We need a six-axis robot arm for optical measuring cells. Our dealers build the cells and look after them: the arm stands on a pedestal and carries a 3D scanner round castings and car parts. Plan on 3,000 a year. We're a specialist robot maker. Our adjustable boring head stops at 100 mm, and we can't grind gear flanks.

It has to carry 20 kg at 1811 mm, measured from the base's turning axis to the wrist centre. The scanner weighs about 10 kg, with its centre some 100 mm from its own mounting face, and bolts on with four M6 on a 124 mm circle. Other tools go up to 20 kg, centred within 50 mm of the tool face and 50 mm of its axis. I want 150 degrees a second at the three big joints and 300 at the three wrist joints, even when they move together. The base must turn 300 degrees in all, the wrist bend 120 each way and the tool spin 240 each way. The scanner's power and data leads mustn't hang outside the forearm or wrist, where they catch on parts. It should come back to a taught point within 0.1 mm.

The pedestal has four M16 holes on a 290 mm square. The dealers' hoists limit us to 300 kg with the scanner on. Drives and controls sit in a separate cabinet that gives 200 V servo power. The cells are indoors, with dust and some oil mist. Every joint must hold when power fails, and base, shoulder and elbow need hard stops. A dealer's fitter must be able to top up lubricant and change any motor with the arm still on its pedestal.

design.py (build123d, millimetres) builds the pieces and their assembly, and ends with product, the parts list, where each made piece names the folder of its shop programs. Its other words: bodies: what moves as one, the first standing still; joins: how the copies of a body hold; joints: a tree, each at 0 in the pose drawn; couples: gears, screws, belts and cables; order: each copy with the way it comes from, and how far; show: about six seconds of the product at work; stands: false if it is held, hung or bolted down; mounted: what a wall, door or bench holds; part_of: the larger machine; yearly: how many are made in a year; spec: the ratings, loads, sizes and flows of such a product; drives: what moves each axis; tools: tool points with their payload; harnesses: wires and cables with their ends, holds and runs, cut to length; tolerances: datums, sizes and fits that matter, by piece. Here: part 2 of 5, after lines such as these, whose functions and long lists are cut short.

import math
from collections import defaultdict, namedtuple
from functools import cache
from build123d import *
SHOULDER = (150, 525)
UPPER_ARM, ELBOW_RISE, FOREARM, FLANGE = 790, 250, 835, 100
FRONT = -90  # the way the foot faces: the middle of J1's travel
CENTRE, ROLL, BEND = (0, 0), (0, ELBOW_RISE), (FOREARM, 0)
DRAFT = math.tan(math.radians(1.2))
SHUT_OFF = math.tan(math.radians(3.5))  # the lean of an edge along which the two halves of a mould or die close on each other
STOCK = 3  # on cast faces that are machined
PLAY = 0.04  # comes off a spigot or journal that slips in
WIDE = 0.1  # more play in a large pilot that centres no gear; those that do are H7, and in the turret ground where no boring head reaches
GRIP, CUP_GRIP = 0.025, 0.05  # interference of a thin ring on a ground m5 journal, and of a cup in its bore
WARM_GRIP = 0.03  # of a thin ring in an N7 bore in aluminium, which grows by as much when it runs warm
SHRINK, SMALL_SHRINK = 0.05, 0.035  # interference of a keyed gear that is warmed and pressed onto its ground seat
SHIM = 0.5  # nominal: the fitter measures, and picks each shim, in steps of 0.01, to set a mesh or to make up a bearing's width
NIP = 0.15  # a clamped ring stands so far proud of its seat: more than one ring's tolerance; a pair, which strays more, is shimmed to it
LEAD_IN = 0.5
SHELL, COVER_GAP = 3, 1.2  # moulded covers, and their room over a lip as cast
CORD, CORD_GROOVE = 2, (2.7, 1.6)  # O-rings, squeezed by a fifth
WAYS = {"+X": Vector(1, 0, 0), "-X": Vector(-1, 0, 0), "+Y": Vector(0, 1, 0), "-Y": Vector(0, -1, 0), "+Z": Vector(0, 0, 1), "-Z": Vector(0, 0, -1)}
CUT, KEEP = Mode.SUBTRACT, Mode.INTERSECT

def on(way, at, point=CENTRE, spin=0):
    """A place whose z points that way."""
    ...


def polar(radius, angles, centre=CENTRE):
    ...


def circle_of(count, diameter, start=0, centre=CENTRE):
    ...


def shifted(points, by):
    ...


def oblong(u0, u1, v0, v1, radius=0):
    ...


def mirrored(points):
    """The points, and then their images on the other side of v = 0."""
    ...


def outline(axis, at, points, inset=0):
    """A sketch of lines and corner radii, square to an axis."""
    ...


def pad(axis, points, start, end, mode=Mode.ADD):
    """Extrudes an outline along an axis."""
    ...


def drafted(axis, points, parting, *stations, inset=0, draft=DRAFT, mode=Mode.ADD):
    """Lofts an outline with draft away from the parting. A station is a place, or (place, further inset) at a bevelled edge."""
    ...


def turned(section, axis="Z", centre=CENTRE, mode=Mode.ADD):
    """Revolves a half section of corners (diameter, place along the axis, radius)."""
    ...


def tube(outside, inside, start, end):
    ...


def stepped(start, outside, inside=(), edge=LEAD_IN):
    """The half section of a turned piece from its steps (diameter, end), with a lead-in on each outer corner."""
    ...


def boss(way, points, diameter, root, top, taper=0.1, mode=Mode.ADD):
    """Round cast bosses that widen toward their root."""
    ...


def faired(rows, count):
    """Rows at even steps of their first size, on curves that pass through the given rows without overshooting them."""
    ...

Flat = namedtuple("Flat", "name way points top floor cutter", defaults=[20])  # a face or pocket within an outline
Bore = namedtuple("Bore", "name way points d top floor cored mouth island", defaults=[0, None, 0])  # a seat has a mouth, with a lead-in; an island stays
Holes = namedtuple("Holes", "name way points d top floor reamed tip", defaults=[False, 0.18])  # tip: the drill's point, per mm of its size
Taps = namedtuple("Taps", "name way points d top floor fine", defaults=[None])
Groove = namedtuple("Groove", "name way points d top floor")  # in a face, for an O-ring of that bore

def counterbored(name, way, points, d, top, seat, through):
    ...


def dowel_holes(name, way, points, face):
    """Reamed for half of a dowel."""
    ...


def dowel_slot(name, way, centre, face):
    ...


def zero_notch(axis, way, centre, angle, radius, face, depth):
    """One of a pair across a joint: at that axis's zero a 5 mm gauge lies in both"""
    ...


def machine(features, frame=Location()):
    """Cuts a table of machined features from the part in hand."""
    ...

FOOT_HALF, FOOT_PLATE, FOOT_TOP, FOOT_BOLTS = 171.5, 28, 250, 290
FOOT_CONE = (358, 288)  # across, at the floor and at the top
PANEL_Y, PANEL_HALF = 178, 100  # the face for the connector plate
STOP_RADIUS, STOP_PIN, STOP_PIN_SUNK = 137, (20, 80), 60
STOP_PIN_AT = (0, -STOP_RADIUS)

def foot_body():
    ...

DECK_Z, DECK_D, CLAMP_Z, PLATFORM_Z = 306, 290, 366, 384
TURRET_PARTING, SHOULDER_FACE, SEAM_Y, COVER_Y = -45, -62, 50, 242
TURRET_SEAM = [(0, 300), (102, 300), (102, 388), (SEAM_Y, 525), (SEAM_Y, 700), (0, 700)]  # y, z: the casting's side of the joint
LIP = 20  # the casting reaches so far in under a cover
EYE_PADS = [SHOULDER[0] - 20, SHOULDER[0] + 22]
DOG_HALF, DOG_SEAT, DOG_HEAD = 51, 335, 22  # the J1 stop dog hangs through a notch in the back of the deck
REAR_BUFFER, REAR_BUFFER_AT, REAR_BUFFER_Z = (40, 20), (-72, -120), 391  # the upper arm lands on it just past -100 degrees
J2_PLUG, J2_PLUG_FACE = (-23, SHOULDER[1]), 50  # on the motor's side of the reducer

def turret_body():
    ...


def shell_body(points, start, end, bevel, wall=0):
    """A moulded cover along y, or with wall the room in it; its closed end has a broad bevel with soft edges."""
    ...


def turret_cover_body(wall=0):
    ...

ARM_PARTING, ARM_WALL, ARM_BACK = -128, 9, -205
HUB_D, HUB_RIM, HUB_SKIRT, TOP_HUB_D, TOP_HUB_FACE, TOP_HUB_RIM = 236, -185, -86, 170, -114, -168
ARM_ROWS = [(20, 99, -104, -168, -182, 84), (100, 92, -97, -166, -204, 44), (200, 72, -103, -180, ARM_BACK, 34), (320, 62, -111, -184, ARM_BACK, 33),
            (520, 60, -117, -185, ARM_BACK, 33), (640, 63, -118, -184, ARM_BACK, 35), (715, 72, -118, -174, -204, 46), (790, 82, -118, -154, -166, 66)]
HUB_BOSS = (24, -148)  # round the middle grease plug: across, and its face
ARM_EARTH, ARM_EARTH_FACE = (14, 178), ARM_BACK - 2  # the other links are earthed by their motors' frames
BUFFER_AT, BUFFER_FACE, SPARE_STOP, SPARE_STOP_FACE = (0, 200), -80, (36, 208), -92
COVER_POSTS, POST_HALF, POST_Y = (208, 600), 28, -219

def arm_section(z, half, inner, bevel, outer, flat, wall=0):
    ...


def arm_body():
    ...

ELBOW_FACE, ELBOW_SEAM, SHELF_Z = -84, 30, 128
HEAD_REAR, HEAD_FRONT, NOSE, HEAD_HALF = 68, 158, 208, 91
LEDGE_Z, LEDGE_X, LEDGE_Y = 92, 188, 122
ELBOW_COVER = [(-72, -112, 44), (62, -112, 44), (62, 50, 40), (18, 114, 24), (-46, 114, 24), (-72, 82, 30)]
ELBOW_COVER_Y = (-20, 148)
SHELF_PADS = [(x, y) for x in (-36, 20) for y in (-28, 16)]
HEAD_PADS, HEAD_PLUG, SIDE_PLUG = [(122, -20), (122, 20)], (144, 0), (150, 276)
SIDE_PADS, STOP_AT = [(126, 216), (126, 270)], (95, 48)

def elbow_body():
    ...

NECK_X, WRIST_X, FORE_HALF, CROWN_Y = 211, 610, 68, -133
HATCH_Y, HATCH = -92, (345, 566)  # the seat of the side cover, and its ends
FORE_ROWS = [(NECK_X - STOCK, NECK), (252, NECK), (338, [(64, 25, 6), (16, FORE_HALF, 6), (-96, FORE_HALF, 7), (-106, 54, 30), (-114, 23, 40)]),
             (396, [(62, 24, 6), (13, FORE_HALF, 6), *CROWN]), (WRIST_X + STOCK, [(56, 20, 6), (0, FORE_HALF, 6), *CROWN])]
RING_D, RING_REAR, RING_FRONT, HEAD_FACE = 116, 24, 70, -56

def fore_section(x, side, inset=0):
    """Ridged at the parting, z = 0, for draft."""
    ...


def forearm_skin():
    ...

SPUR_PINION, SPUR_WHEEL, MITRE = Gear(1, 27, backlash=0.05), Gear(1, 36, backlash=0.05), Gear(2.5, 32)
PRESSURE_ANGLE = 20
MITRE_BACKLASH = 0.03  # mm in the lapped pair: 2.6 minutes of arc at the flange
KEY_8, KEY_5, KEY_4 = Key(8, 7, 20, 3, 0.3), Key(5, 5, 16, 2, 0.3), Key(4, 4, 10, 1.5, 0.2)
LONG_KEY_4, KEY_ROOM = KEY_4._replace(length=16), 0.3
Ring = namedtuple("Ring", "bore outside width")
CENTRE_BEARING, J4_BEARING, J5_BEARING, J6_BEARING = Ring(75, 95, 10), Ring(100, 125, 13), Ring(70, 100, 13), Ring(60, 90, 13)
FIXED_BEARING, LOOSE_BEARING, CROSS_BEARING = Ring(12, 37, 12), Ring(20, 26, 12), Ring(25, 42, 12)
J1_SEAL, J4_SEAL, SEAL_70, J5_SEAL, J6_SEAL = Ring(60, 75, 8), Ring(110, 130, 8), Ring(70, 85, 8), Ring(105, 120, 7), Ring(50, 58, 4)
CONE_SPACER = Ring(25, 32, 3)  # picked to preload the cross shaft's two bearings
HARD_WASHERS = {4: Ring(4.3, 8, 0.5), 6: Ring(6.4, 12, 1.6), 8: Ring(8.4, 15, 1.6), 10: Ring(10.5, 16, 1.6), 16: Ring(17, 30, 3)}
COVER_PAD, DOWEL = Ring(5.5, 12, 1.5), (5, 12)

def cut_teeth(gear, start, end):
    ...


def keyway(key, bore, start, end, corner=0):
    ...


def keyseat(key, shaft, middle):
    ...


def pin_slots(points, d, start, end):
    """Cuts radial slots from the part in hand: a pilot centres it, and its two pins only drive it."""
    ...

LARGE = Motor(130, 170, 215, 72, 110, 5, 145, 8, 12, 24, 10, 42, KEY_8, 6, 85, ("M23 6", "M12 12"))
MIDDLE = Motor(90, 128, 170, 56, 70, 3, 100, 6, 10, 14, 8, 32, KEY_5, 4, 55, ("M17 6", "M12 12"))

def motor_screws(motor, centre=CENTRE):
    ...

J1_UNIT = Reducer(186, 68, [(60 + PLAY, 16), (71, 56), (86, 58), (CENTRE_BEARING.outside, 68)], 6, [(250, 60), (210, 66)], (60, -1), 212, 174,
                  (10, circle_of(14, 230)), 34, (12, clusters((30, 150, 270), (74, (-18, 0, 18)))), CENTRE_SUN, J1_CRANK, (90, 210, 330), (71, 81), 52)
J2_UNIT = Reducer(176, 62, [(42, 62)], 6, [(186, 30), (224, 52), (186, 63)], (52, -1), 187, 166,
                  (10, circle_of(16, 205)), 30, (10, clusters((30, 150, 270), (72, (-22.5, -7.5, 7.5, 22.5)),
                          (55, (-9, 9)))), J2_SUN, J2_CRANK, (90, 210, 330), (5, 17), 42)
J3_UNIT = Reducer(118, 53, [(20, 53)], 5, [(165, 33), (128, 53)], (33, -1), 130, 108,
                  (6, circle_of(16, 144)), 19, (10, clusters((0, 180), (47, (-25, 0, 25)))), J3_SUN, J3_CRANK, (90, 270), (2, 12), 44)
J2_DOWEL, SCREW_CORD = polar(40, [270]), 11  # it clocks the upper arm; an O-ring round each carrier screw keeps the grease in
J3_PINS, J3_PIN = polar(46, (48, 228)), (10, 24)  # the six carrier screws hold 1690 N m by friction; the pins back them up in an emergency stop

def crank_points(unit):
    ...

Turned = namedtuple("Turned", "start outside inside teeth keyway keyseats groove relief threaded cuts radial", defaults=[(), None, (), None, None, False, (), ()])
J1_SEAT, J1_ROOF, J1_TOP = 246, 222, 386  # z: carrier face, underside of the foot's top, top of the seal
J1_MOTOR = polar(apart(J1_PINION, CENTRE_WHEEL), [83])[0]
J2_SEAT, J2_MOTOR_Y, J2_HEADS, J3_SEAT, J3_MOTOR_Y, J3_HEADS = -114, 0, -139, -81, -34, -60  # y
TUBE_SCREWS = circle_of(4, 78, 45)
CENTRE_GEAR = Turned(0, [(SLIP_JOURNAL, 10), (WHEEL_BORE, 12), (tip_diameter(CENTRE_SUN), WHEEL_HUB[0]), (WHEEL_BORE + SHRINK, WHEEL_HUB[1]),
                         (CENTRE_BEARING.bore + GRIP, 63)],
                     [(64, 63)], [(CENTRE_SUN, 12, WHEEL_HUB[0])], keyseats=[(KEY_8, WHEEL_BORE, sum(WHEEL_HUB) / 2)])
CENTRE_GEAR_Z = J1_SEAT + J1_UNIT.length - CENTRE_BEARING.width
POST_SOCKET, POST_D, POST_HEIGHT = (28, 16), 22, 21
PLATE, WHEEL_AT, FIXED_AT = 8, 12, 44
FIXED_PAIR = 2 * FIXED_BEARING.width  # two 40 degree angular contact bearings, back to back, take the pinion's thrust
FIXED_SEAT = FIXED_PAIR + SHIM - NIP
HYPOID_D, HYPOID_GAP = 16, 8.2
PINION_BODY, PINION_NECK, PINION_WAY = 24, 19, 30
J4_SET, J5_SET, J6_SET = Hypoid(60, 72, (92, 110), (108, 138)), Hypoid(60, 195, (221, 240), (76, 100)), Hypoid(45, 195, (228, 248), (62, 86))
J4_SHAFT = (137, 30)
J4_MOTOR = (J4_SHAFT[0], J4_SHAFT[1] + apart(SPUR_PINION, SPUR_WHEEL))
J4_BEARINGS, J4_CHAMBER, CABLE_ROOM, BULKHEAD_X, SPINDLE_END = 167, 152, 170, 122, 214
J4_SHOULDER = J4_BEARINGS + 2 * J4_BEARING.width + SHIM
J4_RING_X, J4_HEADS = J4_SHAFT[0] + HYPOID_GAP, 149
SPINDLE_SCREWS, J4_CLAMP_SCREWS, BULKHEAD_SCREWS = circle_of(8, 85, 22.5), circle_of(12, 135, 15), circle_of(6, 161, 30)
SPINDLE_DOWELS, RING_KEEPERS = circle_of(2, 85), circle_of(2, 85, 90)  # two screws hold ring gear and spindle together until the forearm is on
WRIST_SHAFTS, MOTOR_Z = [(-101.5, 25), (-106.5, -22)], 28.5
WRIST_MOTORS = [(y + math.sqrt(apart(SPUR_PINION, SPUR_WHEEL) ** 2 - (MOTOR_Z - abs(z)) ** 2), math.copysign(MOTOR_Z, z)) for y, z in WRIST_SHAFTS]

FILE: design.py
J5_RING_FACE, J6_RING_FACE = -WRIST_SHAFTS[0][0] - HYPOID_GAP, -WRIST_SHAFTS[1][0] + HYPOID_GAP
J5_SEAT, J5_CLAMP, J5_HEADS, J5_PILOT, HUB_RIM_END, HUB_END = 72, 85, 89.5, 48, 67.5, 89
MITRE_ROOM, MITRE_FLOOR, MITRE_BORE, MITRE_FRONT, MITRE_BACK = 85, 31.5, 54, 33, 56.5
J5_RING_SCREWS, J5_RING_DOWELS, J5_CLAMP_SCREWS = circle_of(6, 58), circle_of(2, 58, 30), circle_of(8, 112, 0)
# Twelve screws all round hold the head. Those under the J6 housing go in from the hub's side.
HEAD_SCREWS, HUB_SCREWS, HUB_SCREW_SEAT, HEAD_DOWELS = polar(47.5, range(90, 271, 30)), polar(46.5, range(-60, 61, 30)), 62, polar(47.5, (75, 255))
HUB_CORD = (82, 51.5, 51.5 + CORD_GROOVE[0])
J5_HUB = Turned(49.5, [(MITRE_ROOM - PLAY, -HEAD_FACE), (J5_SEAL.bore, HUB_RIM_END), (80, J5_SEAT - SHIM), (J5_BEARING.bore - 0.02, J5_CLAMP),
                       (J5_PILOT - PLAY, HUB_END)],
                [(76, 62), (CROSS_BEARING.outside - CUP_GRIP, 74), (37, 74 + CONE_SPACER.width), (CROSS_BEARING.outside - CUP_GRIP, HUB_END)], groove=HUB_CORD,
                cuts=[Taps("head screws", "-Z", HEAD_SCREWS, 4, -HEAD_FACE, 63.2), dowel_holes("head dowels", "-Z", HEAD_DOWELS, -HEAD_FACE),
                      Taps("ring gear screws", "+Z", J5_RING_SCREWS, 5, J5_CLAMP, 76), dowel_holes("ring gear dowels", "+Z", J5_RING_DOWELS, J5_CLAMP),
                      *counterbored("hub screws", "+Z", HUB_SCREWS, 4, HUB_RIM_END, HUB_SCREW_SEAT, -HEAD_FACE)])
MITRE_KEY, CROSS_END, J6_RING_BORE = (LONG_KEY_4, MITRE_BORE, 46), 116, 24
CROSS_SHAFT = Turned(MITRE_FRONT, [(MITRE_BORE + SHRINK, MITRE_BACK), (64, 60), (32, J5_HUB.inside[0][1] - SHIM), (CROSS_BEARING.bore - 0.02, HUB_END + NIP),
                                   (J6_RING_BORE + SMALL_SHRINK, CROSS_END - 0.5)], (), keyseats=[MITRE_KEY, (KEY_8, J6_RING_BORE, 102.5)],
                     cuts=[Taps("end screw", "+Z", [CENTRE], 6, CROSS_END - 0.5, CROSS_END - 15)])  # its washer draws ring gear, shims and cones together

# J6, along the wrist head's x
CAP_SCREWS, TOOL_SCREWS, TOOL_DOWEL, CAP_FRONT, FLANGE_D, HOLLOW = circle_of(12, 102, 15), circle_of(8, 68, 22.5), (34, 0), 82, 84, 46
RING_NUT, NUT_PITCH = Ring(52, 63, 4), 1  # it clamps the mitre gear, its shim and the bearing's inner ring
NUT_AT, RUN_OUT = MITRE_FRONT - RING_NUT.width, (50.4, MITRE_FRONT, MITRE_FRONT + 2)
SPANNER_HOLES = Holes("pin spanner holes", "-Z", circle_of(4, 57.5), 2.5, 0, RING_NUT.width)
J6_SEAL_AT, J6_SEAT, RECESS = 24, MITRE_BACK + SHIM, (50, 94)
TOOL_FLANGE = Turned(22, [(J6_SEAL.bore, NUT_AT), (RING_NUT.bore, RUN_OUT[2]), (MITRE_BORE + SHRINK, J6_SEAT + NIP), (J6_BEARING.bore - 0.02, RING_FRONT),
                          (SEAL_70.bore, 87), (FLANGE_D - 2 * PLAY, FLANGE)], [(HOLLOW, RECESS[1]), (RECESS[0], FLANGE)],
                     keyseats=[MITRE_KEY], groove=RUN_OUT, threaded=True,
                     cuts=[Taps("tool screws", "+Z", TOOL_SCREWS, 5, FLANGE, FLANGE - 9.5), Holes("dowel", "+Z", [TOOL_DOWEL], 5, FLANGE, FLANGE - 8, True),
                           zero_notch("J6", "+Z", CENTRE, 90, 39.5, FLANGE, 13.5)])
# A split ring grips the last ribs of the scanner's hose. It turns freely in the liner, between its shoulder and the adapter plate
HOSE_RING, HOSE_WAY = Ring(21.8, 42, 12), 36
HOSE_RING_AT = FLANGE - 0.3 - HOSE_RING.width
FLANGE_LINER = Turned(20.5, [(HOLLOW - 0.3, RECESS[1]), (RECESS[0] - 0.3, FLANGE - 0.2)],
                      [(41, HOSE_RING_AT - 6), (HOSE_WAY, HOSE_RING_AT), (HOSE_RING.outside + 0.3, FLANGE - 0.2)])
J6_CAP = Turned(RING_FRONT, [(112, CAP_FRONT)], [(80, CAP_FRONT - SEAL_70.width), (SEAL_70.outside, CAP_FRONT)],
                cuts=[Holes("screw holes", "+Z", CAP_SCREWS, 4.5, CAP_FRONT, RING_FRONT), zero_notch("J6", "+Z", CENTRE, 90, 45, CAP_FRONT, 2)])

# scanner adapter, from the flange
SCANNER_TOP, SCANNER_SCREWS, ADAPTER_EXIT, RIM_D, SLEEVE_D = 90, circle_of(4, 124, 45), 60, 142, 148
RIM_SCREWS = [Rot(0, 0, angle) * on("+X", RIM_D / 2, (0, 2.5)) for angle in range(0, 360, 60)]
RIM_PIN, RIM_PIN_FLOOR = (0, 2.5), DOWEL[1] - SLEEVE_D / 2  # in a slot of the sleeve, so that the scanner goes on one way only
ADAPTER_PLATE = Turned(-3, [(RIM_D - 0.1, PLATE)], [(FLANGE_D, 0), (HOSE_WAY, PLATE)], radial=[Taps("rim screws", "+Z", [CENTRE], 5, 0, -11)],
                       cuts=[Holes("screw holes", "+Z", TOOL_SCREWS, 5.5, PLATE, -3), Holes("dowel", "-Z", [TOOL_DOWEL], DOWEL[0], 0, 5.5, True),
                             Holes("rim pin", "-Y", [RIM_PIN], DOWEL[0], -RIM_D / 2, RIM_PIN_FLOOR + 1, True)])
ADAPTER_SLEEVE = Turned(-18, [(SLEEVE_D, SCANNER_TOP - 9), (SLEEVE_D + 3, SCANNER_TOP)], [(RIM_D, PLATE), (140, SCANNER_TOP - 4), (110, SCANNER_TOP)],
                        radial=[Holes("rim screws", "+Z", [CENTRE], 5.5, 3, -1)],
                        cuts=[Holes("scanner screws", "+Z", SCANNER_SCREWS, 6.6, SCANNER_TOP, SCANNER_TOP - 4),
                              Bore("cable exit", "-Y", [(0, ADAPTER_EXIT)], 36, -SLEEVE_D / 2, -66),
                              Flat("slot for the rim pin", "-Y", oblong(-(DOWEL[0] + PLAY) / 2, (DOWEL[0] + PLAY) / 2, -24, 6, 2), -SLEEVE_D / 2, -70.5, 3)])


def make_turned(piece):
    with BuildPart() as part:
        turned(stepped(piece.start, piece.outside, () if piece.teeth else piece.inside))
        for teeth in piece.teeth:
            cut_teeth(*teeth)
        if piece.teeth:
            turned(stepped(piece.start, [(300, piece.outside[-1][1])], piece.inside), mode=KEEP)
        if piece.keyway:
            keyway(piece.keyway[0], piece.inside[0][0], *piece.keyway[1:])
        for seat in piece.keyseats:
            keyseat(*seat)
        if piece.groove:
            turned(tube(max(piece.outside)[0], *piece.groove), mode=CUT)
        if piece.relief:
            turned(tube(piece.relief[0], 0, *piece.relief[1:]), mode=CUT)
        machine(piece.cuts)
        for place in RIM_SCREWS:
            machine(piece.radial, place)
    return part.part


def make_ring_nut():
    d, outside, width = RING_NUT
    with BuildPart() as part:
        turned([(d, 0), (outside, 0), (outside, width), (d + 2 * LEAD_IN, width), (d, width - LEAD_IN)])
        machine([SPANNER_HOLES])
    return part.part


# Mitre gears and hypoid sets come as lapped pairs from a gear cutter with a spiral generator.
def make_mitre_gear():
    """Apex at the origin, a tooth on +x. The spiral teeth are drawn straight"""
    cone, pitch = MITRE.module * MITRE.teeth / 2 ** 0.5, math.pi / 4
    base = math.asin(math.sin(pitch) * math.cos(math.radians(PRESSURE_ANGLE)))

    def involute(slope):
        return math.acos(math.cos(slope) / math.cos(base)) / math.sin(base) - math.acos(math.tan(base) / math.tan(slope))

    def on_flank(distance, modules, hand):
        slope = pitch + math.atan(modules * MITRE.module / cone)
        turn = (math.pi + MITRE_BACKLASH / MITRE.module) / 2 / MITRE.teeth + involute(slope) - involute(pitch)
        ray = Vector(math.cos(turn), hand * math.sin(turn), 1 / math.tan(slope))
        return ray * distance * 2 ** 0.5 / (ray.X + ray.Z)

    def gap(distance):
        left, right = ([on_flank(distance, modules, hand) for modules in (-1.25, -1, -0.5, 0, 0.5, 1, 1.5)] for hand in (1, -1))
        return Wire([Edge.make_spline(left), Edge.make_line(left[-1], right[-1]), Edge.make_spline(right[::-1]), Edge.make_line(right[0], left[0])])

    with BuildPart() as part:
        turned([(MITRE_BORE + 2 * LEAD_IN, MITRE_BACK), (MITRE_BORE, MITRE_BACK - LEAD_IN), (MITRE_BORE, MITRE_FRONT), (72.1, MITRE_FRONT), (83.2, 38.1),
                (83.2, 38.4), (72, 44), (72, MITRE_BACK)])
        with PolarLocations(0, MITRE.teeth, 180 / MITRE.teeth):
            add(Solid.make_loft([gap(0.75 * cone), gap(1.05 * cone)], ruled=True), mode=CUT)
        keyway(LONG_KEY_4, MITRE_BORE, MITRE_FRONT, MITRE_BACK, KEY_ROOM)
    return part.part


# The hypoid sets are drawn by their pitch bodies, with room left for the teeth
def make_hypoid_pinion(gears):
    shoulder, journal = FIXED_AT + FIXED_PAIR + SHIM, LOOSE_BEARING.bore - 0.03
    body = [(PINION_NECK, shoulder + 2), (PINION_BODY, gears.loose_at - 2)] * (gears is not J4_SET)
    with BuildPart() as part:
        turned(stepped(6.5, [(10, WHEEL_AT + 0.6), (FIXED_BEARING.bore - 0.02, shoulder), *body, (journal, gears.loose_at + LOOSE_BEARING.width + 2),
                             (PINION_NECK, gears.head[0]), (HYPOID_D, gears.head[1])], edge=0.3))
        keyseat(KEY_4, FIXED_BEARING.bore, WHEEL_AT + 6.5)
    return part.part


def make_j4_ring():
    back = J4_BEARINGS - SHIM
    with BuildPart() as part:
        turned(stepped(J4_RING_X, [(J4_SET.band[1], J4_RING_X + 11), (107, back)], [(J4_SET.band[0], J4_HEADS), (SEAL_70.bore, back)]))
        machine([Holes("screw holes", "-Z", SPINDLE_SCREWS + RING_KEEPERS, 6.6, J4_HEADS, back)])
        pin_slots(SPINDLE_DOWELS, DOWEL[0], J4_HEADS, back)
    return part.part


def make_j5_ring():
    back = J5_CLAMP + SHIM
    with BuildPart() as part:
        turned(stepped(back, [(82, back + 0.5), (90, back + 3), (J5_SET.band[1], J5_RING_FACE)], [(J5_PILOT, J5_HEADS), (J5_SET.band[0], J5_RING_FACE)]))
        machine([Holes("screw holes", "-Z", J5_RING_SCREWS, 5.5, back, J5_HEADS)])
        pin_slots(J5_RING_DOWELS, DOWEL[0], back, J5_HEADS)
    return part.part


def make_j6_ring():
    hub, back = 40, J6_RING_FACE + 7
    with BuildPart() as part:
        turned(stepped(HUB_END + SHIM, [(33, HUB_END + 1.5), (hub, J6_RING_FACE), (J6_SET.band[1], back)], [(J6_RING_BORE, CROSS_END), (31, back)]))
        turned(tube(J6_SET.band[0], hub + 4, J6_RING_FACE - 1, J6_RING_FACE + 2), mode=CUT)
        keyway(KEY_8, J6_RING_BORE, HUB_END, CROSS_END)
    return part.part


# ================================================================ castings: each is its outer shape less its cores, then machined
def port(name, way, points, face, through, sunk=6):
    """A spot-faced M10x1 hole for a plug."""
    out = 1 if way[0] == "+" else -1
    return [Bore(name + ", face", way, points, 16, face + sunk * out, face), Taps(name, way, points, 10, face, face - 12 * out, 1),
            Holes(name + ", passage", way, points, 6, face - 12 * out, through)]


def post_socket(way, at, face):
    floor = face - sum(WAYS[way]) * POST_SOCKET[1]
    return [Bore("socket of the stop post", way, [at], POST_SOCKET[0], face, floor, 0, face),
            Taps("stop post screw", way, [at], 10, floor, floor - sum(WAYS[way]) * 25)]


def machined(casting, cuts):
    with BuildPart() as part:
        add(casting)
        machine(cuts)
    return part.part


def hollowed(body, *cores):
    with BuildPart() as part:
        add(body)
        for core in cores:
            add(core, mode=CUT)
    return part.part


# ---------------------------------------------------------------- foot
FOOT_WALL = 15
PANEL_WINDOW = oblong(-82, 82, 50, 196, 10)
PANEL_SCREWS = [(x, z) for x in (-90, 0, 90) for z in (42, 123, 204) if (x, z) != (0, 123)]
ANCHORS, ANCHOR_SEAT = circle_of(4, FOOT_BOLTS * 2 ** 0.5, 45), FOOT_PLATE - 2
ANCHOR_HEADS = ANCHOR_SEAT + HARD_WASHERS[16].width
ZERO_RADIUS, ZERO_ANGLE = 134, 218  # at J1's zero an 8 mm setting pin drops through the deck into the foot
GREASE_WAY, GREASE_CORD, FOOT_PLUG, FOOT_PLUG_FACE = crank_points(J1_UNIT)[0], 12, (0, 237), 141  # under the J1 reducer
FOOT_FIXTURE = Holes("dowel and fixture holes", "+Z", mirrored([(-159, 114), (159, 114)]), 8, FOOT_PLATE, -STOCK)
FOOT_CUTS = [
    Flat("sole", "-Z", oblong(-205, 205, -195, 205, 41), -STOCK, 0, 80),
    Bore("seat of the carrier screws", "-Z", [CENTRE], 172, J1_ROOF - STOCK, J1_ROOF, 54),
    Taps("guard tube screws", "-Z", TUBE_SCREWS, 5, J1_ROOF, J1_ROOF + 11),
    Flat("top", "+Z", oblong(-170, 170, -170, 170, 41), FOOT_TOP + STOCK, FOOT_TOP, 80),
    Bore("carrier pilot", "+Z", [CENTRE], J1_UNIT.carrier + WIDE, FOOT_TOP, J1_SEAT, 54, FOOT_TOP),
    Bore("guard tube hole", "+Z", [CENTRE], 61, J1_SEAT, J1_ROOF - 1, 54),
    Holes("carrier screws", "+Z", J1_UNIT.carrier_screws[1], 13.5, J1_SEAT, J1_ROOF),
    Bore("anchor seats", "+Z", ANCHORS, 33, FOOT_PLATE + 1, ANCHOR_SEAT),
    Holes("anchor holes", "-Z", ANCHORS, 18, 0, FOOT_PLATE),
    Holes("stop pin", "+Z", [STOP_PIN_AT], STOP_PIN[0] - 0.02, FOOT_TOP, FOOT_TOP - STOP_PIN_SUNK - 1, True),
    Holes("J1 zero hole", "+Z", polar(ZERO_RADIUS, [ZERO_ANGLE + FRONT]), 8, FOOT_TOP, FOOT_TOP - 14, True),
    Holes("grease way", "+Z", [GREASE_WAY], 8, J1_SEAT, FOOT_PLUG[1] - 3.5),
    Groove("its O-ring groove", "+Z", [GREASE_WAY], GREASE_CORD, J1_SEAT, J1_SEAT - CORD_GROOVE[1]),
    Flat("panel face", "+Y", oblong(-150, 150, -30, 270, 26), PANEL_Y + 6, PANEL_Y, 50),
    Taps("panel screws", "+Y", PANEL_SCREWS, 5, PANEL_Y, PANEL_Y - 10),
    *port("J1 grease inlet", "+Y", [FOOT_PLUG], FOOT_PLUG_FACE, GREASE_WAY[1], 8)]


@cache
def foot_core():
    with BuildPart() as core:
        turned([(0, -10), (FOOT_CONE[0] - 2 * FOOT_WALL, -10), (FOOT_CONE[1] - 2 * FOOT_WALL + 3, 230, 16), (200, 230), (176, J1_ROOF - STOCK),
                (54, J1_ROOF - STOCK), (54, 260), (0, 260)])
        drafted("Z", oblong(-FOOT_HALF, FOOT_HALF, -FOOT_HALF, FOOT_HALF, 22), -STOCK, -10, 270, inset=5 + FOOT_WALL, mode=KEEP)
        drafted("Z", oblong(-92, 92, 60, PANEL_Y - 15, 8), -10, -10, 211)
        pad("Y", PANEL_WINDOW, 100, PANEL_Y + 12)
        boss("-Z", [STOP_PIN_AT], 37, 240, FOOT_TOP - STOP_PIN_SUNK - 14, 0.05, CUT)
    return core.part


def make_foot():
    return machined(hollowed(foot_body(), foot_core()), [FOOT_FIXTURE, *FOOT_CUTS])


# ---------------------------------------------------------------- turret
DECK_SCREWS = [(34, -110), (54, -102)]
WEB_WINDOW = oblong(-24, 46, 528, 612, 20)  # for the wires of the two large motors
WEB_TIE = 502
WEB_SLOTS = [oblong(side * 7, side * 19, WEB_TIE - 10, WEB_TIE + 10, 4) for side in (-1, 1)]  # for their cable tie
J1_PLUG, J1_INLET, J1_INLET_FACE = (-88, -28), (15, 350), 196
# Cover screws: x, z and y on the cover's face, and the direction of the face there.
TURRET_COVER_SCREWS = [(238, 527, 61, 0), (217.34, 433, 97, -29.2), (165, 621, 61, 90)]
HUMP_SCREW, BRACKET_Z, BRACKET_SCREWS = (11, 654, 64, 90), 640.4, [(2, 623), (20, 623)]  # this one goes into a bracket on the web
TURRET_FIXTURE = Holes("fixture holes", "-Z", polar(134, (135, 151, 209)), 6.6, DECK_Z - STOCK, 360)
DOG_SCREWS, J2_MARK, J3_MARK = mirrored([(-STOP_RADIUS, 37)]), 113.5, 82.5
TURRET_CUTS = [
    Bore("underside", "-Z", [CENTRE], 322, DECK_Z - STOCK - 1, DECK_Z, 200),
    Bore("gear chamber and case pilot", "-Z", [CENTRE], J1_UNIT.case[-1][0], DECK_Z, 358, 200, DECK_Z),
    Bore("centre gear bearing", "-Z", [CENTRE], CENTRE_BEARING.outside + 0.02, 358, CENTRE_GEAR_Z + CENTRE_GEAR.outside[-1][1] + 2 * NIP, 60, 358),
    Bore("relief", "-Z", [CENTRE], 86, 367, 369, 60),
    Bore("seal seat", "-Z", [CENTRE], J1_SEAL.outside, 369, J1_TOP - 5, 60, 369),
    Bore("guard tube hole", "-Z", [CENTRE], 66, J1_TOP - 5, 393, 60),
    Taps("J1 case screws", "-Z", J1_UNIT.case_screws[1], 10, DECK_Z, DECK_Z + 17),
    Holes("J1 zero hole", "-Z", polar(ZERO_RADIUS, [ZERO_ANGLE]), 8, DECK_Z, 360, True),
    Bore("shoulder face", "-Y", [SHOULDER], 250, SHOULDER_FACE - STOCK, SHOULDER_FACE, 178),
    Bore("J2 case pilot", "-Y", [SHOULDER], J2_UNIT.case[-1][0], SHOULDER_FACE, -50, 130, SHOULDER_FACE),
    Bore("datum for the motor's side", "-Y", [SHOULDER], 76, -18, J2_MOTOR_Y + STOCK + 1, 70, -18),
    zero_notch("J2", "-Y", SHOULDER, 0, J2_MARK, SHOULDER_FACE, 8),
    Taps("J2 case screws", "-Y", shifted(J2_UNIT.case_screws[1], SHOULDER), 10, SHOULDER_FACE, SHOULDER_FACE + 16),
    Flat("J2 motor seat", "+Y", shifted(oblong(-67, 67, -67, 67, 12), SHOULDER), J2_MOTOR_Y + STOCK, J2_MOTOR_Y),
    Bore("J2 motor pilot", "+Y", [SHOULDER], LARGE.pilot, J2_MOTOR_Y, J2_MOTOR_Y - LARGE.spigot, 70, J2_MOTOR_Y),
    Taps("J2 motor screws", "+Y", motor_screws(LARGE, SHOULDER), 8, J2_MOTOR_Y, J2_MOTOR_Y - 15),
    Taps("bracket screws", "+Y", BRACKET_SCREWS, 5, SEAM_Y, SEAM_Y - 11),
    Flat("J1 motor seat", "+Z", [(-75, 66, 11), (76, 66, 11), (94, 96, 11), (94, 210, 11), (-75, 210, 11)], PLATFORM_Z + 6, PLATFORM_Z),
    Bore("J1 motor pilot", "+Z", [J1_MOTOR], LARGE.pilot, PLATFORM_Z, PLATFORM_Z - LARGE.spigot, 70, PLATFORM_Z),
    Taps("J1 motor screws", "+Z", motor_screws(LARGE, J1_MOTOR), 8, PLATFORM_Z, PLATFORM_Z - 15),
    Flat("clamp seat", "+Z", oblong(-34, 110, -165, -90, 11), 377, CLAMP_Z),
    Taps("clamp screws", "+Z", DECK_SCREWS, 8, CLAMP_Z, CLAMP_Z - 16),
    Taps("lifting eyes", "+Z", [(x, -40) for x in EYE_PADS], 10, 646, 627),
    Flat("notch for the stop dog", "-Z", oblong(-166, 11.5 - STOP_RADIUS, -24, 24, 5.5), DECK_Z, DOG_SEAT + 1, 10),
    Flat("stop dog seat", "+Z", oblong(-170, 10.5 - STOP_RADIUS, -86, 86, 11), 362, DOG_SEAT),
    Taps("stop dog screws", "+Z", DOG_SCREWS, 12, DOG_SEAT, DOG_SEAT - 21),
    Bore("rear buffer seat", "+Z", [REAR_BUFFER_AT], 66, REAR_BUFFER_Z + STOCK + 1, REAR_BUFFER_Z),
    Taps("rear buffer stud", "+Z", [REAR_BUFFER_AT], 8, REAR_BUFFER_Z, REAR_BUFFER_Z - 25),
    *port("J1 pinion's grease port", "+Y", [J1_INLET], J1_INLET_FACE, 155),
    *port("J1 grease outlet", "+Z", [J1_PLUG], 373, 352),
    *port("J2 grease inlet", "-X", [J2_PLUG], J2_PLUG_FACE, 90, 14)]


def cover_screw(x, z, y, angle, rim=SEAM_Y):
    """On the drafted wall of a moulded cover, square to it."""
    return Pos(x, y, z) * Rot(0, 90 - angle, 0) * Pos(0, 0, (rim - y) * DRAFT) * Rot(-math.degrees(math.atan(DRAFT)), 0, 0)


LIP_TAP, COVER_HOLE = Taps("cover screw", "+Z", [CENTRE], 5, 1 - SHELL, -19), Holes("screw hole", "+Z", [CENTRE], 5.5, 1, -SHELL - 1)
MARK_PAD, MARK_TAP = Rot(0, 0, -67.5), Taps("screw for a mark plate", "+X", [(3, 320)], 5, 151, 141)


@cache
def turret_cores():
    with BuildPart() as waist:
        turned([(0, DECK_Z - 6), (204, DECK_Z - 6), (204, 358), (60, 358), (60, 396), (0, 396)])
        turned([(0, 330), (70, 330, 5), (70, 396), (0, 396)], "Z", J1_MOTOR)
        pad("Z", [(-70, SEAM_Y + 1), (90, SEAM_Y + 1), (90, 96), (72, 68), (-70, 71)], PLATFORM_Z - 2, 396)  # run-out for the cutter
    with BuildPart() as shoulder:
        turned([(0, -70), (178, -70), (178, -53), (130, -53), (130, -18, 6), (70, -18), (70, 10), (0, 10)], "Y", SHOULDER)
        pad("Y", [(100, 404, 10), (184, 404, 10), (221, 460, 20), (222, 604, 26), (78, 604, 26), (78, 440, 20)], J2_MOTOR_Y + STOCK, 130)
        pad("Y", [(112, 366, 8), (180, 350, 8), (180, 396, 8), (188, 424, 8), (100, 424, 8)], -44, 88)
        pad("Y", [(52, 376, 8), (130, 376, 8), (130, 416, 8), (68, 446, 8)], -43, 22)
    with BuildPart() as window:
        for opening in (WEB_WINDOW, *WEB_SLOTS):
            pad("Y", opening, 25, 60)
    return waist.part, shoulder.part, window.part


def make_turret():
    with BuildPart() as part:
        add(hollowed(turret_body(), *turret_cores()))
        machine([TURRET_FIXTURE, *TURRET_CUTS])
        for screw in TURRET_COVER_SCREWS:
            machine([LIP_TAP], cover_screw(*screw))
        machine([MARK_TAP], MARK_PAD)
    return part.part


MOTOR_NOTCH, NOTCH_END, NOTCH_CORNER_Z = (-51, 96), 196, 404  # in the cover's underside, round the J1 motor


def motor_notch(z):
    """Its left side runs through the cover's round corner, and lies at 45 degrees to cut the wall square."""
    left, right, mouth = MOTOR_NOTCH[0] + z - NOTCH_CORNER_Z, MOTOR_NOTCH[1], SEAM_Y - 10
    flare = (NOTCH_END - mouth) * SHUT_OFF
    return outline("Z", z, [(left - flare * 2 ** 0.5, mouth), (right + flare, mouth), (right, NOTCH_END, 8), (left, NOTCH_END, 8)])


@cache
def turret_cover_cutouts():
    with BuildPart() as cutouts:
        pad("X", shifted(TURRET_SEAM, (1, 0)), 88, 280)
        loft([motor_notch(360), motor_notch(420)], ruled=True)
    return cutouts.part


@cache
def turret_cover_moulding():
    return hollowed(turret_cover_body(), turret_cover_body(SHELL), turret_cover_cutouts())


def make_turret_cover():
    with BuildPart() as part:
        add(turret_cover_moulding())
        for screw in (*TURRET_COVER_SCREWS, HUMP_SCREW):
            machine([COVER_HOLE], cover_screw(*screw))
    return part.part


# ---------------------------------------------------------------- upper arm
TOP_HUB = (0, UPPER_ARM)
CORE_HOLES, CORE_HOLE_D = [(0, 278), (0, 449)], 36
ARM_WINDOW = oblong(-24, 24, UPPER_ARM - 104, UPPER_ARM - 44, 10)
HUB_PLUGS, TOP_PLUGS, TOP_PLUG_FACE = polar(58, J2_UNIT.cranks[1:]), shifted([CENTRE, (-10, 29)], TOP_HUB), -160
ARM_FIXTURE = Holes("fixture and vent holes", "-Y", [(0, 150), *CORE_HOLES, (0, 655)], 8, ARM_BACK, -96)  # under the cable cover
ARM_CUTS = [
    Bore("skirt", "+Y", [CENTRE], 250, HUB_SKIRT + STOCK, HUB_SKIRT, 200),
    Bore("room for the case screws", "+Y", [CENTRE], 225, HUB_SKIRT, -97, 184),
    Bore("room for the case", "+Y", [CENTRE], 190, -97, -110, 168),
    Bore("J2 carrier pilot", "+Y", [CENTRE], J2_UNIT.carrier + WIDE, -110, J2_SEAT, 0, -110),
    Bore("room for the input gear's screw", "+Y", [CENTRE], 20, J2_SEAT, J2_SEAT - 5),
    Holes("J2 carrier screws", "+Y", J2_UNIT.carrier_screws[1], 11, J2_SEAT, J2_HEADS - STOCK),
    Bore("their O-rings", "+Y", J2_UNIT.carrier_screws[1], SCREW_CORD + 2 * CORD + 0.5, J2_SEAT, J2_SEAT - CORD_GROOVE[1]),
    dowel_holes("J2 carrier dowel", "+Y", J2_DOWEL, J2_SEAT),
    Bore("elbow face", "+Y", [TOP_HUB], 180, TOP_HUB_FACE + STOCK, TOP_HUB_FACE, 120),
    Bore("J3 case pilot", "+Y", [TOP_HUB], J3_UNIT.case[-1][0] + WIDE, TOP_HUB_FACE, -136, 0, TOP_HUB_FACE),
    Taps("J3 case screws", "+Y", shifted(J3_UNIT.case_screws[1], TOP_HUB), 6, TOP_HUB_FACE, TOP_HUB_FACE - 13),
    Bore("buffer seat", "+Y", [BUFFER_AT], 52, BUFFER_FACE + 2 * STOCK, BUFFER_FACE),
    *post_socket("+Y", BUFFER_AT, BUFFER_FACE),
    Taps("screw for an optional stop", "+Y", [SPARE_STOP], 10, SPARE_STOP_FACE, SPARE_STOP_FACE - 13),
    zero_notch("J2", "+Y", CENTRE, 0, J2_MARK, HUB_SKIRT, 8),
    zero_notch("J3", "+Y", TOP_HUB, 180, J3_MARK, TOP_HUB_FACE, 8),
    Bore("seat of the carrier screws", "-Y", [CENTRE], 163, J2_HEADS - 7, J2_HEADS, island=HUB_BOSS[0] + 4),
    Bore("earth seat", "-Y", [ARM_EARTH], 18, ARM_EARTH_FACE - STOCK, ARM_EARTH_FACE),
    Taps("earth screw", "-Y", [ARM_EARTH], 4, ARM_EARTH_FACE, ARM_EARTH_FACE + 13),
    *port("J2 grease ports", "-Y", HUB_PLUGS, J2_HEADS, J2_SEAT)[1:],
    *port("J2 grease outlet", "-Y", [CENTRE], HUB_BOSS[1], J2_SEAT),
    *port("J3 grease ports", "-Y", TOP_PLUGS, TOP_PLUG_FACE, -135),
    *[Flat("cover post", "-Y", oblong(side * POST_HALF, side * (POST_HALF + 14), z - 24, z + 24, 6.5), POST_Y - 10, ARM_BACK - 1, 12)
      for z in COVER_POSTS for side in (-1, 1)]]
POST_TAPS = [Taps("cable cover screws", way, [(POST_Y, z) for z in COVER_POSTS], 6, side * POST_HALF, side * 14.5) for way, side in (("+X", 1), ("-X", -1))]

@cache
def arm_core():
    with BuildPart() as core:
        loft([arm_section(*row, ARM_WALL) for row in list(faired(ARM_ROWS, 24))[3:-3]])
        for hole in CORE_HOLES:
            turned(tube(CORE_HOLE_D, 0, -135, -100), "Y", hole)
        pad("Y", ARM_WINDOW, -147, -190)
    return core.part


@cache
def arm_outside():
    with BuildPart() as part:
        add(arm_body())
        turned([(0, -80), (220, -80), (218, -94, 3), (186, -94), (184, -107, 3), (170, -107), (168, J2_SEAT + STOCK), (0, J2_SEAT + STOCK)], "Y", mode=CUT)
        turned([(0, -105), (123, -105), (120, ARM_PARTING + 1, 4), (0, ARM_PARTING + 1)], "Y", TOP_HUB, CUT)
    return part.part


def make_upper_arm():
    return machined(hollowed(arm_outside(), arm_core()), [ARM_FIXTURE, *ARM_CUTS, *POST_TAPS])


# ---------------------------------------------------------------- elbow housing
CHEEK_SCREWS, BOX_SCREWS = [(174, 68), (174, 88)], [(40, 106), (104, 106)]
J4_PLATE_SCREWS, J4_PLATE_DOWELS = [(x, y) for x in (112, 162) for y in (1, 98)], [(137, 1), (137, 98)]
J4_RETAINER_SCREWS = mirrored([(-22, 10), (22, 10)])  # from the pinion shaft
REAR_SCREWS, SIDE_ENTRY, SIDE_FACE = polar(90.5, (21.6, 68.4, 111.6, 158.4, 201.6, 338.4)), (91, 204), HEAD_HALF + 1
SIDE_SCREWS = shifted([(-12, 22), (12, -26)], SIDE_ENTRY)
ELBOW_COVER_SCREWS = [(-72, 0, ELBOW_SEAM + 10, 180), (-72, 56, ELBOW_SEAM + 10, 180), (-14, 114, ELBOW_SEAM + 10, 90)]
HEAD_TOP, HOOD_FLOOR, LEDGE_PLUG = ELBOW_RISE + HEAD_HALF, -70, (162, 111)
J3_PLUG, J3_PLUG_FACE = (0, -73), -85  # on the motor's side of the reducer
CHEEK_FIXTURE = Holes("fixture holes", "-Y", [(-38, 62), (38, 62), (150, 72), (110, 9)], 8, ELBOW_FACE, -55)
NECK_FIXTURE = [Holes("fixture holes", way, [(-28, 139), (98, 126)], 8, top, floor)
                for way, top, floor in (("-X", HEAD_REAR - STOCK - 1, 84), ("+X", LEDGE_X + 5, 172))]
ELBOW_CUTS = [
    Flat("cheek", "-Y", oblong(-120, 220, -120, 140, 26), ELBOW_FACE - STOCK, ELBOW_FACE, 50),
    Bore("J3 carrier pilot", "-Y", [CENTRE], J3_UNIT.carrier, ELBOW_FACE, J3_SEAT, 44, ELBOW_FACE),
    Bore("datum for the motor's side", "-Y", [CENTRE], 49, J3_SEAT, J3_MOTOR_Y + STOCK + 1, 44, J3_SEAT),
    zero_notch("J3", "-Y", CENTRE, 180, J3_MARK, ELBOW_FACE, 8),
    Holes("J3 carrier screws", "-Y", J3_UNIT.carrier_screws[1], 11, J3_SEAT, J3_HEADS + 1),
    Holes("J3 carrier pins", "-Y", J3_PINS, J3_PIN[0], J3_SEAT, J3_SEAT + J3_PIN[1] / 2 + 1, True),
    CHEEK_FIXTURE, *NECK_FIXTURE,
    *post_socket("-Y", STOP_AT, ELBOW_FACE),
    Taps("clamp screws", "-Y", CHEEK_SCREWS, 6, ELBOW_FACE, ELBOW_FACE + 12),
    Flat("J3 motor seat", "+Y", oblong(-49, 49, -49, 49, 11), J3_MOTOR_Y + STOCK, J3_MOTOR_Y),
    Bore("J3 motor pilot", "+Y", [CENTRE], MIDDLE.pilot, J3_MOTOR_Y, J3_MOTOR_Y - MIDDLE.spigot, 44, J3_MOTOR_Y),
    Bore("heads of the carrier screws", "+Y", J3_UNIT.carrier_screws[1], 21, J3_MOTOR_Y + STOCK, J3_HEADS),
    Taps("J3 motor screws", "+Y", motor_screws(MIDDLE), 6, J3_MOTOR_Y, J3_MOTOR_Y - 17),
    Flat("side plate seat", "+Y", oblong(50, 117, 152, 252, 11), SIDE_FACE + STOCK, SIDE_FACE),
    Bore("wire entry", "+Y", [SIDE_ENTRY], 26, SIDE_FACE, 52),
    Taps("side plate screws", "+Y", SIDE_SCREWS, 4, SIDE_FACE, SIDE_FACE - 9.5),
    *port("oil filler", "+Y", [SIDE_PLUG], HEAD_HALF + 7, 66),
    *port("oil drain", "+Y", [LEDGE_PLUG], LEDGE_Y - 2, 45),
    Taps("equipment strip", "+Y", SIDE_PADS, 5, HEAD_HALF + 4, HEAD_HALF - 5),
    Flat("rear face", "-X", shifted(oblong(-112, 112, -98, 112, 11), ROLL), HEAD_REAR - STOCK - 1, HEAD_REAR),
    Bore("cable room", "-X", [ROLL], CABLE_ROOM, HEAD_REAR, BULKHEAD_X, 144),
    Bore("gear chamber", "-X", [ROLL], J4_CHAMBER, BULKHEAD_X, J4_BEARINGS + NIP, 116, BULKHEAD_X),
    Bore("J4 bearings", "-X", [ROLL], J4_BEARING.outside - WARM_GRIP, J4_BEARINGS + NIP, J4_SHOULDER, 110, J4_BEARINGS + NIP),
    Taps("clamp ring screws", "-X", shifted(J4_CLAMP_SCREWS, ROLL), 4, J4_BEARINGS + NIP, J4_BEARINGS + 10.5),
    Taps("seal plate screws", "-X", shifted(BULKHEAD_SCREWS, ROLL), 4, BULKHEAD_X, BULKHEAD_X + 11.5),
    Taps("rear plate screws", "-X", shifted(REAR_SCREWS, ROLL), 4, HEAD_REAR, HEAD_REAR + 9.5),
    Bore("nose", "+X", [ROLL], 176, NOSE + STOCK, NOSE, 110),
    Bore("J4 seal", "+X", [ROLL], J4_SEAL.outside, NOSE, NOSE - J4_SEAL.width, 110, NOSE),
    Bore("bearing shoulder", "+X", [ROLL], 117, NOSE - J4_SEAL.width, J4_SHOULDER - 1, 110),
    zero_notch("J4", "+X", ROLL, 90, FORE_HALF, NOSE, 3),
    Flat("box seat", "+X", oblong(-100, 140, 40, 160, 11), LEDGE_X + 5, LEDGE_X),
    Taps("box screws", "+X", BOX_SCREWS, 6, LEDGE_X, LEDGE_X - 12),
    Flat("J4 motor plate seat", "-Z", oblong(94, 206, -14, 140, 11), LEDGE_Z - 5, LEDGE_Z),
    Flat("wheel pocket", "-Z", shifted(oblong(-29, 29, -21, 21, 12), J4_SHAFT), LEDGE_Z, LEDGE_Z + FIXED_AT),
    Bore("pinion pocket", "-Z", [J4_MOTOR], 34, LEDGE_Z, LEDGE_Z + 33),
    Bore("fixed bearings", "-Z", [J4_SHAFT], FIXED_BEARING.outside, LEDGE_Z + FIXED_AT, LEDGE_Z + FIXED_AT + FIXED_SEAT, 0, LEDGE_Z + FIXED_AT),
    Holes("needle bearing", "-Z", [J4_SHAFT], LOOSE_BEARING.outside - CUP_GRIP, LEDGE_Z + FIXED_AT + FIXED_SEAT, 192, True),
    Taps("retainer screws", "-Z", shifted(J4_RETAINER_SCREWS, J4_SHAFT), 5, LEDGE_Z + FIXED_AT, LEDGE_Z + FIXED_AT + 12.5),
    Taps("J4 motor plate screws", "-Z", J4_PLATE_SCREWS, 5, LEDGE_Z, LEDGE_Z + 10),
    Holes("J4 motor plate dowels", "-Z", J4_PLATE_DOWELS, 5, LEDGE_Z, LEDGE_Z + 7, True),
    *port("J3 grease inlet", "-Z", [J3_PLUG], J3_PLUG_FACE, -21),
    Taps("equipment pads", "+Z", SHELF_PADS, 8, SHELF_Z + 4, SHELF_Z - 8),
    Taps("equipment pads on the head", "+Z", HEAD_PADS, 5, HEAD_TOP + 4, HEAD_TOP - 3),
    *port("oil vent", "+Z", [HEAD_PLUG], HEAD_TOP + 2, HEAD_TOP - 18)]


@cache
def elbow_outside():
    with BuildPart() as lip:
        drafted("Y", ELBOW_COVER, ELBOW_COVER_Y[0], ELBOW_SEAM - 2, ELBOW_SEAM + LIP, inset=SHELL + COVER_GAP)
        pad("Y", oblong(-90, 6, -16, 130), 0, 60, KEEP)
    with BuildPart() as part:
        add([elbow_body(), lip.part])
    return part.part


@cache
def elbow_cores():
    with BuildPart() as head:
        turned([(0, 60), (164, 60), (164, 119), (146, 119), (146, 164), (119, 164), (119, 190), (111, 190), (111, 215), (0, 215)], "X", ROLL)
    with BuildPart() as hood:
        loft([outline("Y", y, [(left, -28, 8), (59, -28, 8), (59, top, 14), (left + 22, top, 14), (left, top - 24, 14)])
              for y, left, top in ((HOOD_FLOOR, -74, 88), (-42, -76, 112), (0, -76, 112), (22, -57, 99))], ruled=True)
        turned(tube(116, 0, -80, -59), "Y", mode=CUT)
        turned(tube(116, 0, -59, -20), "Y")
        turned(tube(82, 0, -60, J3_MOTOR_Y + STOCK), "Y", mode=CUT)  # the motor stands on a collar with four lugs
        for lug in motor_screws(MIDDLE):
            turned(tube(19, 0, -60, J3_MOTOR_Y + STOCK), "Y", lug, CUT)
        pad("Y", [(-58, -80), (60, -80), (60, 100, 14), (-38, 100, 14), (-58, 76, 14)], J3_MOTOR_Y + STOCK, 60)
        turned(tube(44, 0, ELBOW_FACE - 6, -20), "Y")
    with BuildPart() as neck:
        pad("Z", [(80, -60, 6), (102, -60, 6), (102, -46, 4), (176, -46, 6), (176, 76, 6), (80, 76, 6)], 80, 186)
        pad("Z", oblong(80, 180, 60, 112, 6), 80, 138)
        turned(tube(188, 0, 60, 200), "X", ROLL, CUT)
        pad("Z", oblong(98, 190, -10, 120, 4), 70, 114, CUT)
        pad("Z", shifted(oblong(-36, 50, -28, 28, 14), J4_SHAFT), 100, 143, CUT)  # the pinion shaft's tower
        pad("Z", shifted(oblong(-28, 28, -25, 25, 12), J4_SHAFT), 100, 200, CUT)
        turned(tube(48, 0, 100, 132), "Z", J4_MOTOR, CUT)
        turned(tube(20, 0, 40, 120), "Y", LEDGE_PLUG, CUT)
    with BuildPart() as gears:
        pad("Z", shifted(oblong(-26, 26, -18, 18, 10), J4_SHAFT), 80, LEDGE_Z + FIXED_AT - STOCK)
        turned(tube(28, 0, 80, LEDGE_Z + 30), "Z", J4_MOTOR)
        turned(tube(18, 0, 100, 200), "Z", J4_SHAFT)
    return head.part, hood.part, neck.part, gears.part


def make_elbow_housing():
    with BuildPart() as part:
        add(hollowed(elbow_outside(), *elbow_cores()))
        machine(ELBOW_CUTS)
        for screw in ELBOW_COVER_SCREWS:
            machine([LIP_TAP], cover_screw(*screw, ELBOW_COVER_Y[0]))
    return part.part


WIRE_NOTCH, WIRE_NOTCH_HALF = (20, 126), 27  # for the J3 motor's wires


@cache
def elbow_cover_body(wall=0):
    return shell_body(ELBOW_COVER, *ELBOW_COVER_Y, 14, wall)


@cache
def elbow_cover_cutouts():
    mouth, end = WIRE_NOTCH
    with BuildPart() as cutouts:
        pad("X", [(-30, -46), (ELBOW_SEAM + 1, -42), (ELBOW_SEAM + 1, 150), (-30, 150)], -110, 100)
        pad("X", mirrored([(mouth, WIRE_NOTCH_HALF + (end - mouth) * SHUT_OFF), (end, WIRE_NOTCH_HALF, 10)]), 50, 100)
    return cutouts.part


@cache
def elbow_cover_moulding():
    return hollowed(elbow_cover_body(), elbow_cover_body(SHELL), elbow_cover_cutouts())


def make_elbow_cover():
    with BuildPart() as part:
        add(elbow_cover_moulding())
        for screw in ELBOW_COVER_SCREWS:
            machine([COVER_HOLE], cover_screw(*screw, ELBOW_COVER_Y[0]))
    return part.part


# ---------------------------------------------------------------- forearm
FORE_WALL, FORE_ROOM, TIE_BAR = 6, 58, (376, -34)  # the wrist motors' wires are tied to a cast bar
HATCH_SCREWS, HATCH_SEAT = mirrored([(x, 63.3) for x in (362, 425, 488, 551)]), HATCH_Y - 4
WRIST_SCREWS, WRIST_DOWELS = mirrored([(-79, 59), (-36, 59)]), mirrored([(-57, 58)])
FORE_PLATE_SCREWS, FORE_PLATE_DOWELS = [(-73, 0), *mirrored([(-40, 34)])], mirrored([(-40, 16)])
CROWN_SCREW = (-121, 3)  # the wrist's fifth screw goes in from under the side cover, through a rib between the two spur wheels
GEAR_POCKET = [(-53, 47, 9), (-86, 47, 4), (-101, 60, 9), (-123, 35, 14), (-123, 18, 9), (-113.5, 6, 4), (-113.5, -1.5, 4), (-127, -12, 9),
               (-127, -32, 14), (-106, -57, 9), (-88, -47, 4), (-53, -47, 9)]
GEAR_FLOOR = HATCH[1] + 6
NUT_ROOM = (22, 1.5)  # in that floor, behind each pinion shaft, which its shim moves to and fro
PAD_HOLES = [(x, y) for x in (473, 554) for y in (-62, -17)]
FORE_PLUG, PINION_HOLE = (596, -64), 30
FOREARM_CUTS = [
    Flat("root face", "-X", oblong(-100, 100, -100, 100, 26), NECK_X - STOCK, NECK_X, 50),
    Bore("spindle pilot", "-X", [CENTRE], J4_SEAL.bore + WIDE / 2, NECK_X, SPINDLE_END, 62, NECK_X),
    Taps("spindle screws", "-X", SPINDLE_SCREWS, 6, SPINDLE_END, SPINDLE_END + 17),
    dowel_holes("spindle dowel", "-X", SPINDLE_DOWELS[:1], SPINDLE_END),
    dowel_slot("slot for the second spindle dowel", "-X", SPINDLE_DOWELS[1], SPINDLE_END),
    zero_notch("J4", "-X", CENTRE, 90, FORE_HALF - 3, NECK_X, 8),
    Flat("wrist face", "+X", oblong(-165, 10, -100, 100, 26), WRIST_X + STOCK, WRIST_X, 50),
    Flat("gear pocket", "+X", GEAR_POCKET, WRIST_X, GEAR_FLOOR, 16),
    Bore("pinion holes", "+X", WRIST_MOTORS, PINION_HOLE, GEAR_FLOOR, HATCH[1] - 4),
    Bore("room for the shaft nuts", "+X", WRIST_SHAFTS, NUT_ROOM[0], GEAR_FLOOR, GEAR_FLOOR - NUT_ROOM[1]),
    Bore("heads of the plate screws", "+X", FORE_PLATE_SCREWS[1:], 10, WRIST_X, GEAR_FLOOR),
    Holes("motor plate screws", "+X", FORE_PLATE_SCREWS, 5.5, GEAR_FLOOR, HATCH[1] - 4),
    Holes("motor plate dowels", "+X", FORE_PLATE_DOWELS, DOWEL[0], WRIST_X, HATCH[1] - 4, True),
    Holes("crown screw", "+X", [CROWN_SCREW], 9, WRIST_X, HATCH[1] - 1),
    Taps("wrist screws", "+X", WRIST_SCREWS, 6, WRIST_X, WRIST_X - 16),
    Holes("wrist dowels", "+X", WRIST_DOWELS, 5, WRIST_X, WRIST_X - 7, True),
    Flat("cover seat", "-Y", oblong(*HATCH, -85, 85, 11), CROWN_Y - 1, HATCH_Y),
    Flat("motor plate seat", "-Y", oblong(HATCH[1] - 24, HATCH[1], -57.5, 57.5, 10.5), HATCH_Y, -29),
    Taps("cover screws", "-Y", HATCH_SCREWS, 4, HATCH_Y, HATCH_Y + 9.5),
    *[cut for way, side in (("+Z", 1), ("-Z", -1)) for cut in (
        Flat("equipment face", way, oblong(465, 562, -70, -9, 6.5), side * (FORE_HALF + 1), side * (FORE_HALF - 1), 12),
        Taps("equipment holes", way, PAD_HOLES, 6, side * (FORE_HALF - 1), side * (FORE_ROOM - 2.5)))],
    *port("oil filler", "+Z", [FORE_PLUG], FORE_HALF - 3, 44)]


@cache
def forearm_room():
    with BuildPart() as room:
        loft([fore_section(x, [(y, z, r + 3) for y, z, r in side], FORE_WALL) for x, side in FORE_ROWS], ruled=True)
        pad("Y", oblong(238, 620, -FORE_ROOM, FORE_ROOM, 5), -140, 80, KEEP)
    return room.part


@cache
def forearm_cores():
    with BuildPart() as core:
        add(forearm_room())
        pad("Y", oblong(HATCH[0] + 8, HATCH[1] - STOCK, -FORE_ROOM, FORE_ROOM), -80, -140)
        pad("Z", oblong(HATCH[1] + STOCK, 640, -150, -28), -70, 70, CUT)
        pad("Z", oblong(HATCH[1] - STOCK, 600, -150, -30), -48, 48, CUT)
        turned(tube(62, 0, NECK_X - 6, 245), "X")
        pad("Z", shifted(oblong(-13, 13, -3, 3, 2), TIE_BAR), -70, 70, CUT)
        for side in (-1, 1):
            pad("Y", oblong(TIE_BAR[0] - 6, TIE_BAR[0] + 6, side * 4, side * 13, 3), TIE_BAR[1] - 4, TIE_BAR[1] + 4)
    with BuildPart() as pocket:
        extrude(outline("X", GEAR_FLOOR + STOCK, GEAR_POCKET, STOCK), 50, dir=(1, 0, 0))
    return core.part, pocket.part


@cache
def forearm_outside():
    with BuildPart() as part:
        add(forearm_skin())
        pad("Z", oblong(HATCH[0] + STOCK, HATCH[1] - STOCK, -150, HATCH_Y - STOCK), -80, 80, CUT)
    return part.part


def make_forearm():
    return machined(hollowed(forearm_outside(), *forearm_cores()), FOREARM_CUTS)


HATCH_CUTS = [Flat("seat", "+Y", oblong(HATCH[0] - 30, HATCH[1] + 30, -100, 100, 26), HATCH_Y + 2, HATCH_Y, 50),
              *counterbored("screws", "-Y", HATCH_SCREWS, 4, -116, HATCH_SEAT, HATCH_Y)]


@cache
def hatch_room():
    with BuildPart() as room:
        loft([fore_section(x, side, 4) for x, side in FORE_ROWS], ruled=True)
        drafted("Y", oblong(HATCH[0] + 4.5, HATCH[1] + 10, -58.2, 58.2, 5), HATCH_Y + 3, HATCH_Y + 3, -140, draft=SHUT_OFF, mode=KEEP)
    return room.part


@cache
def hatch_casting():
    with BuildPart() as part:
        add(forearm_skin())
        drafted("Y", oblong(HATCH[0] + 0.8, HATCH[1] - 0.8, 0.1 - FORE_HALF, FORE_HALF - 0.1, 3), HATCH_Y + 2, HATCH_Y + 2, -140, mode=KEEP)
        add(hatch_room(), mode=CUT)
    return part.part


def make_forearm_cover():
    return machined(hatch_casting(), HATCH_CUTS)
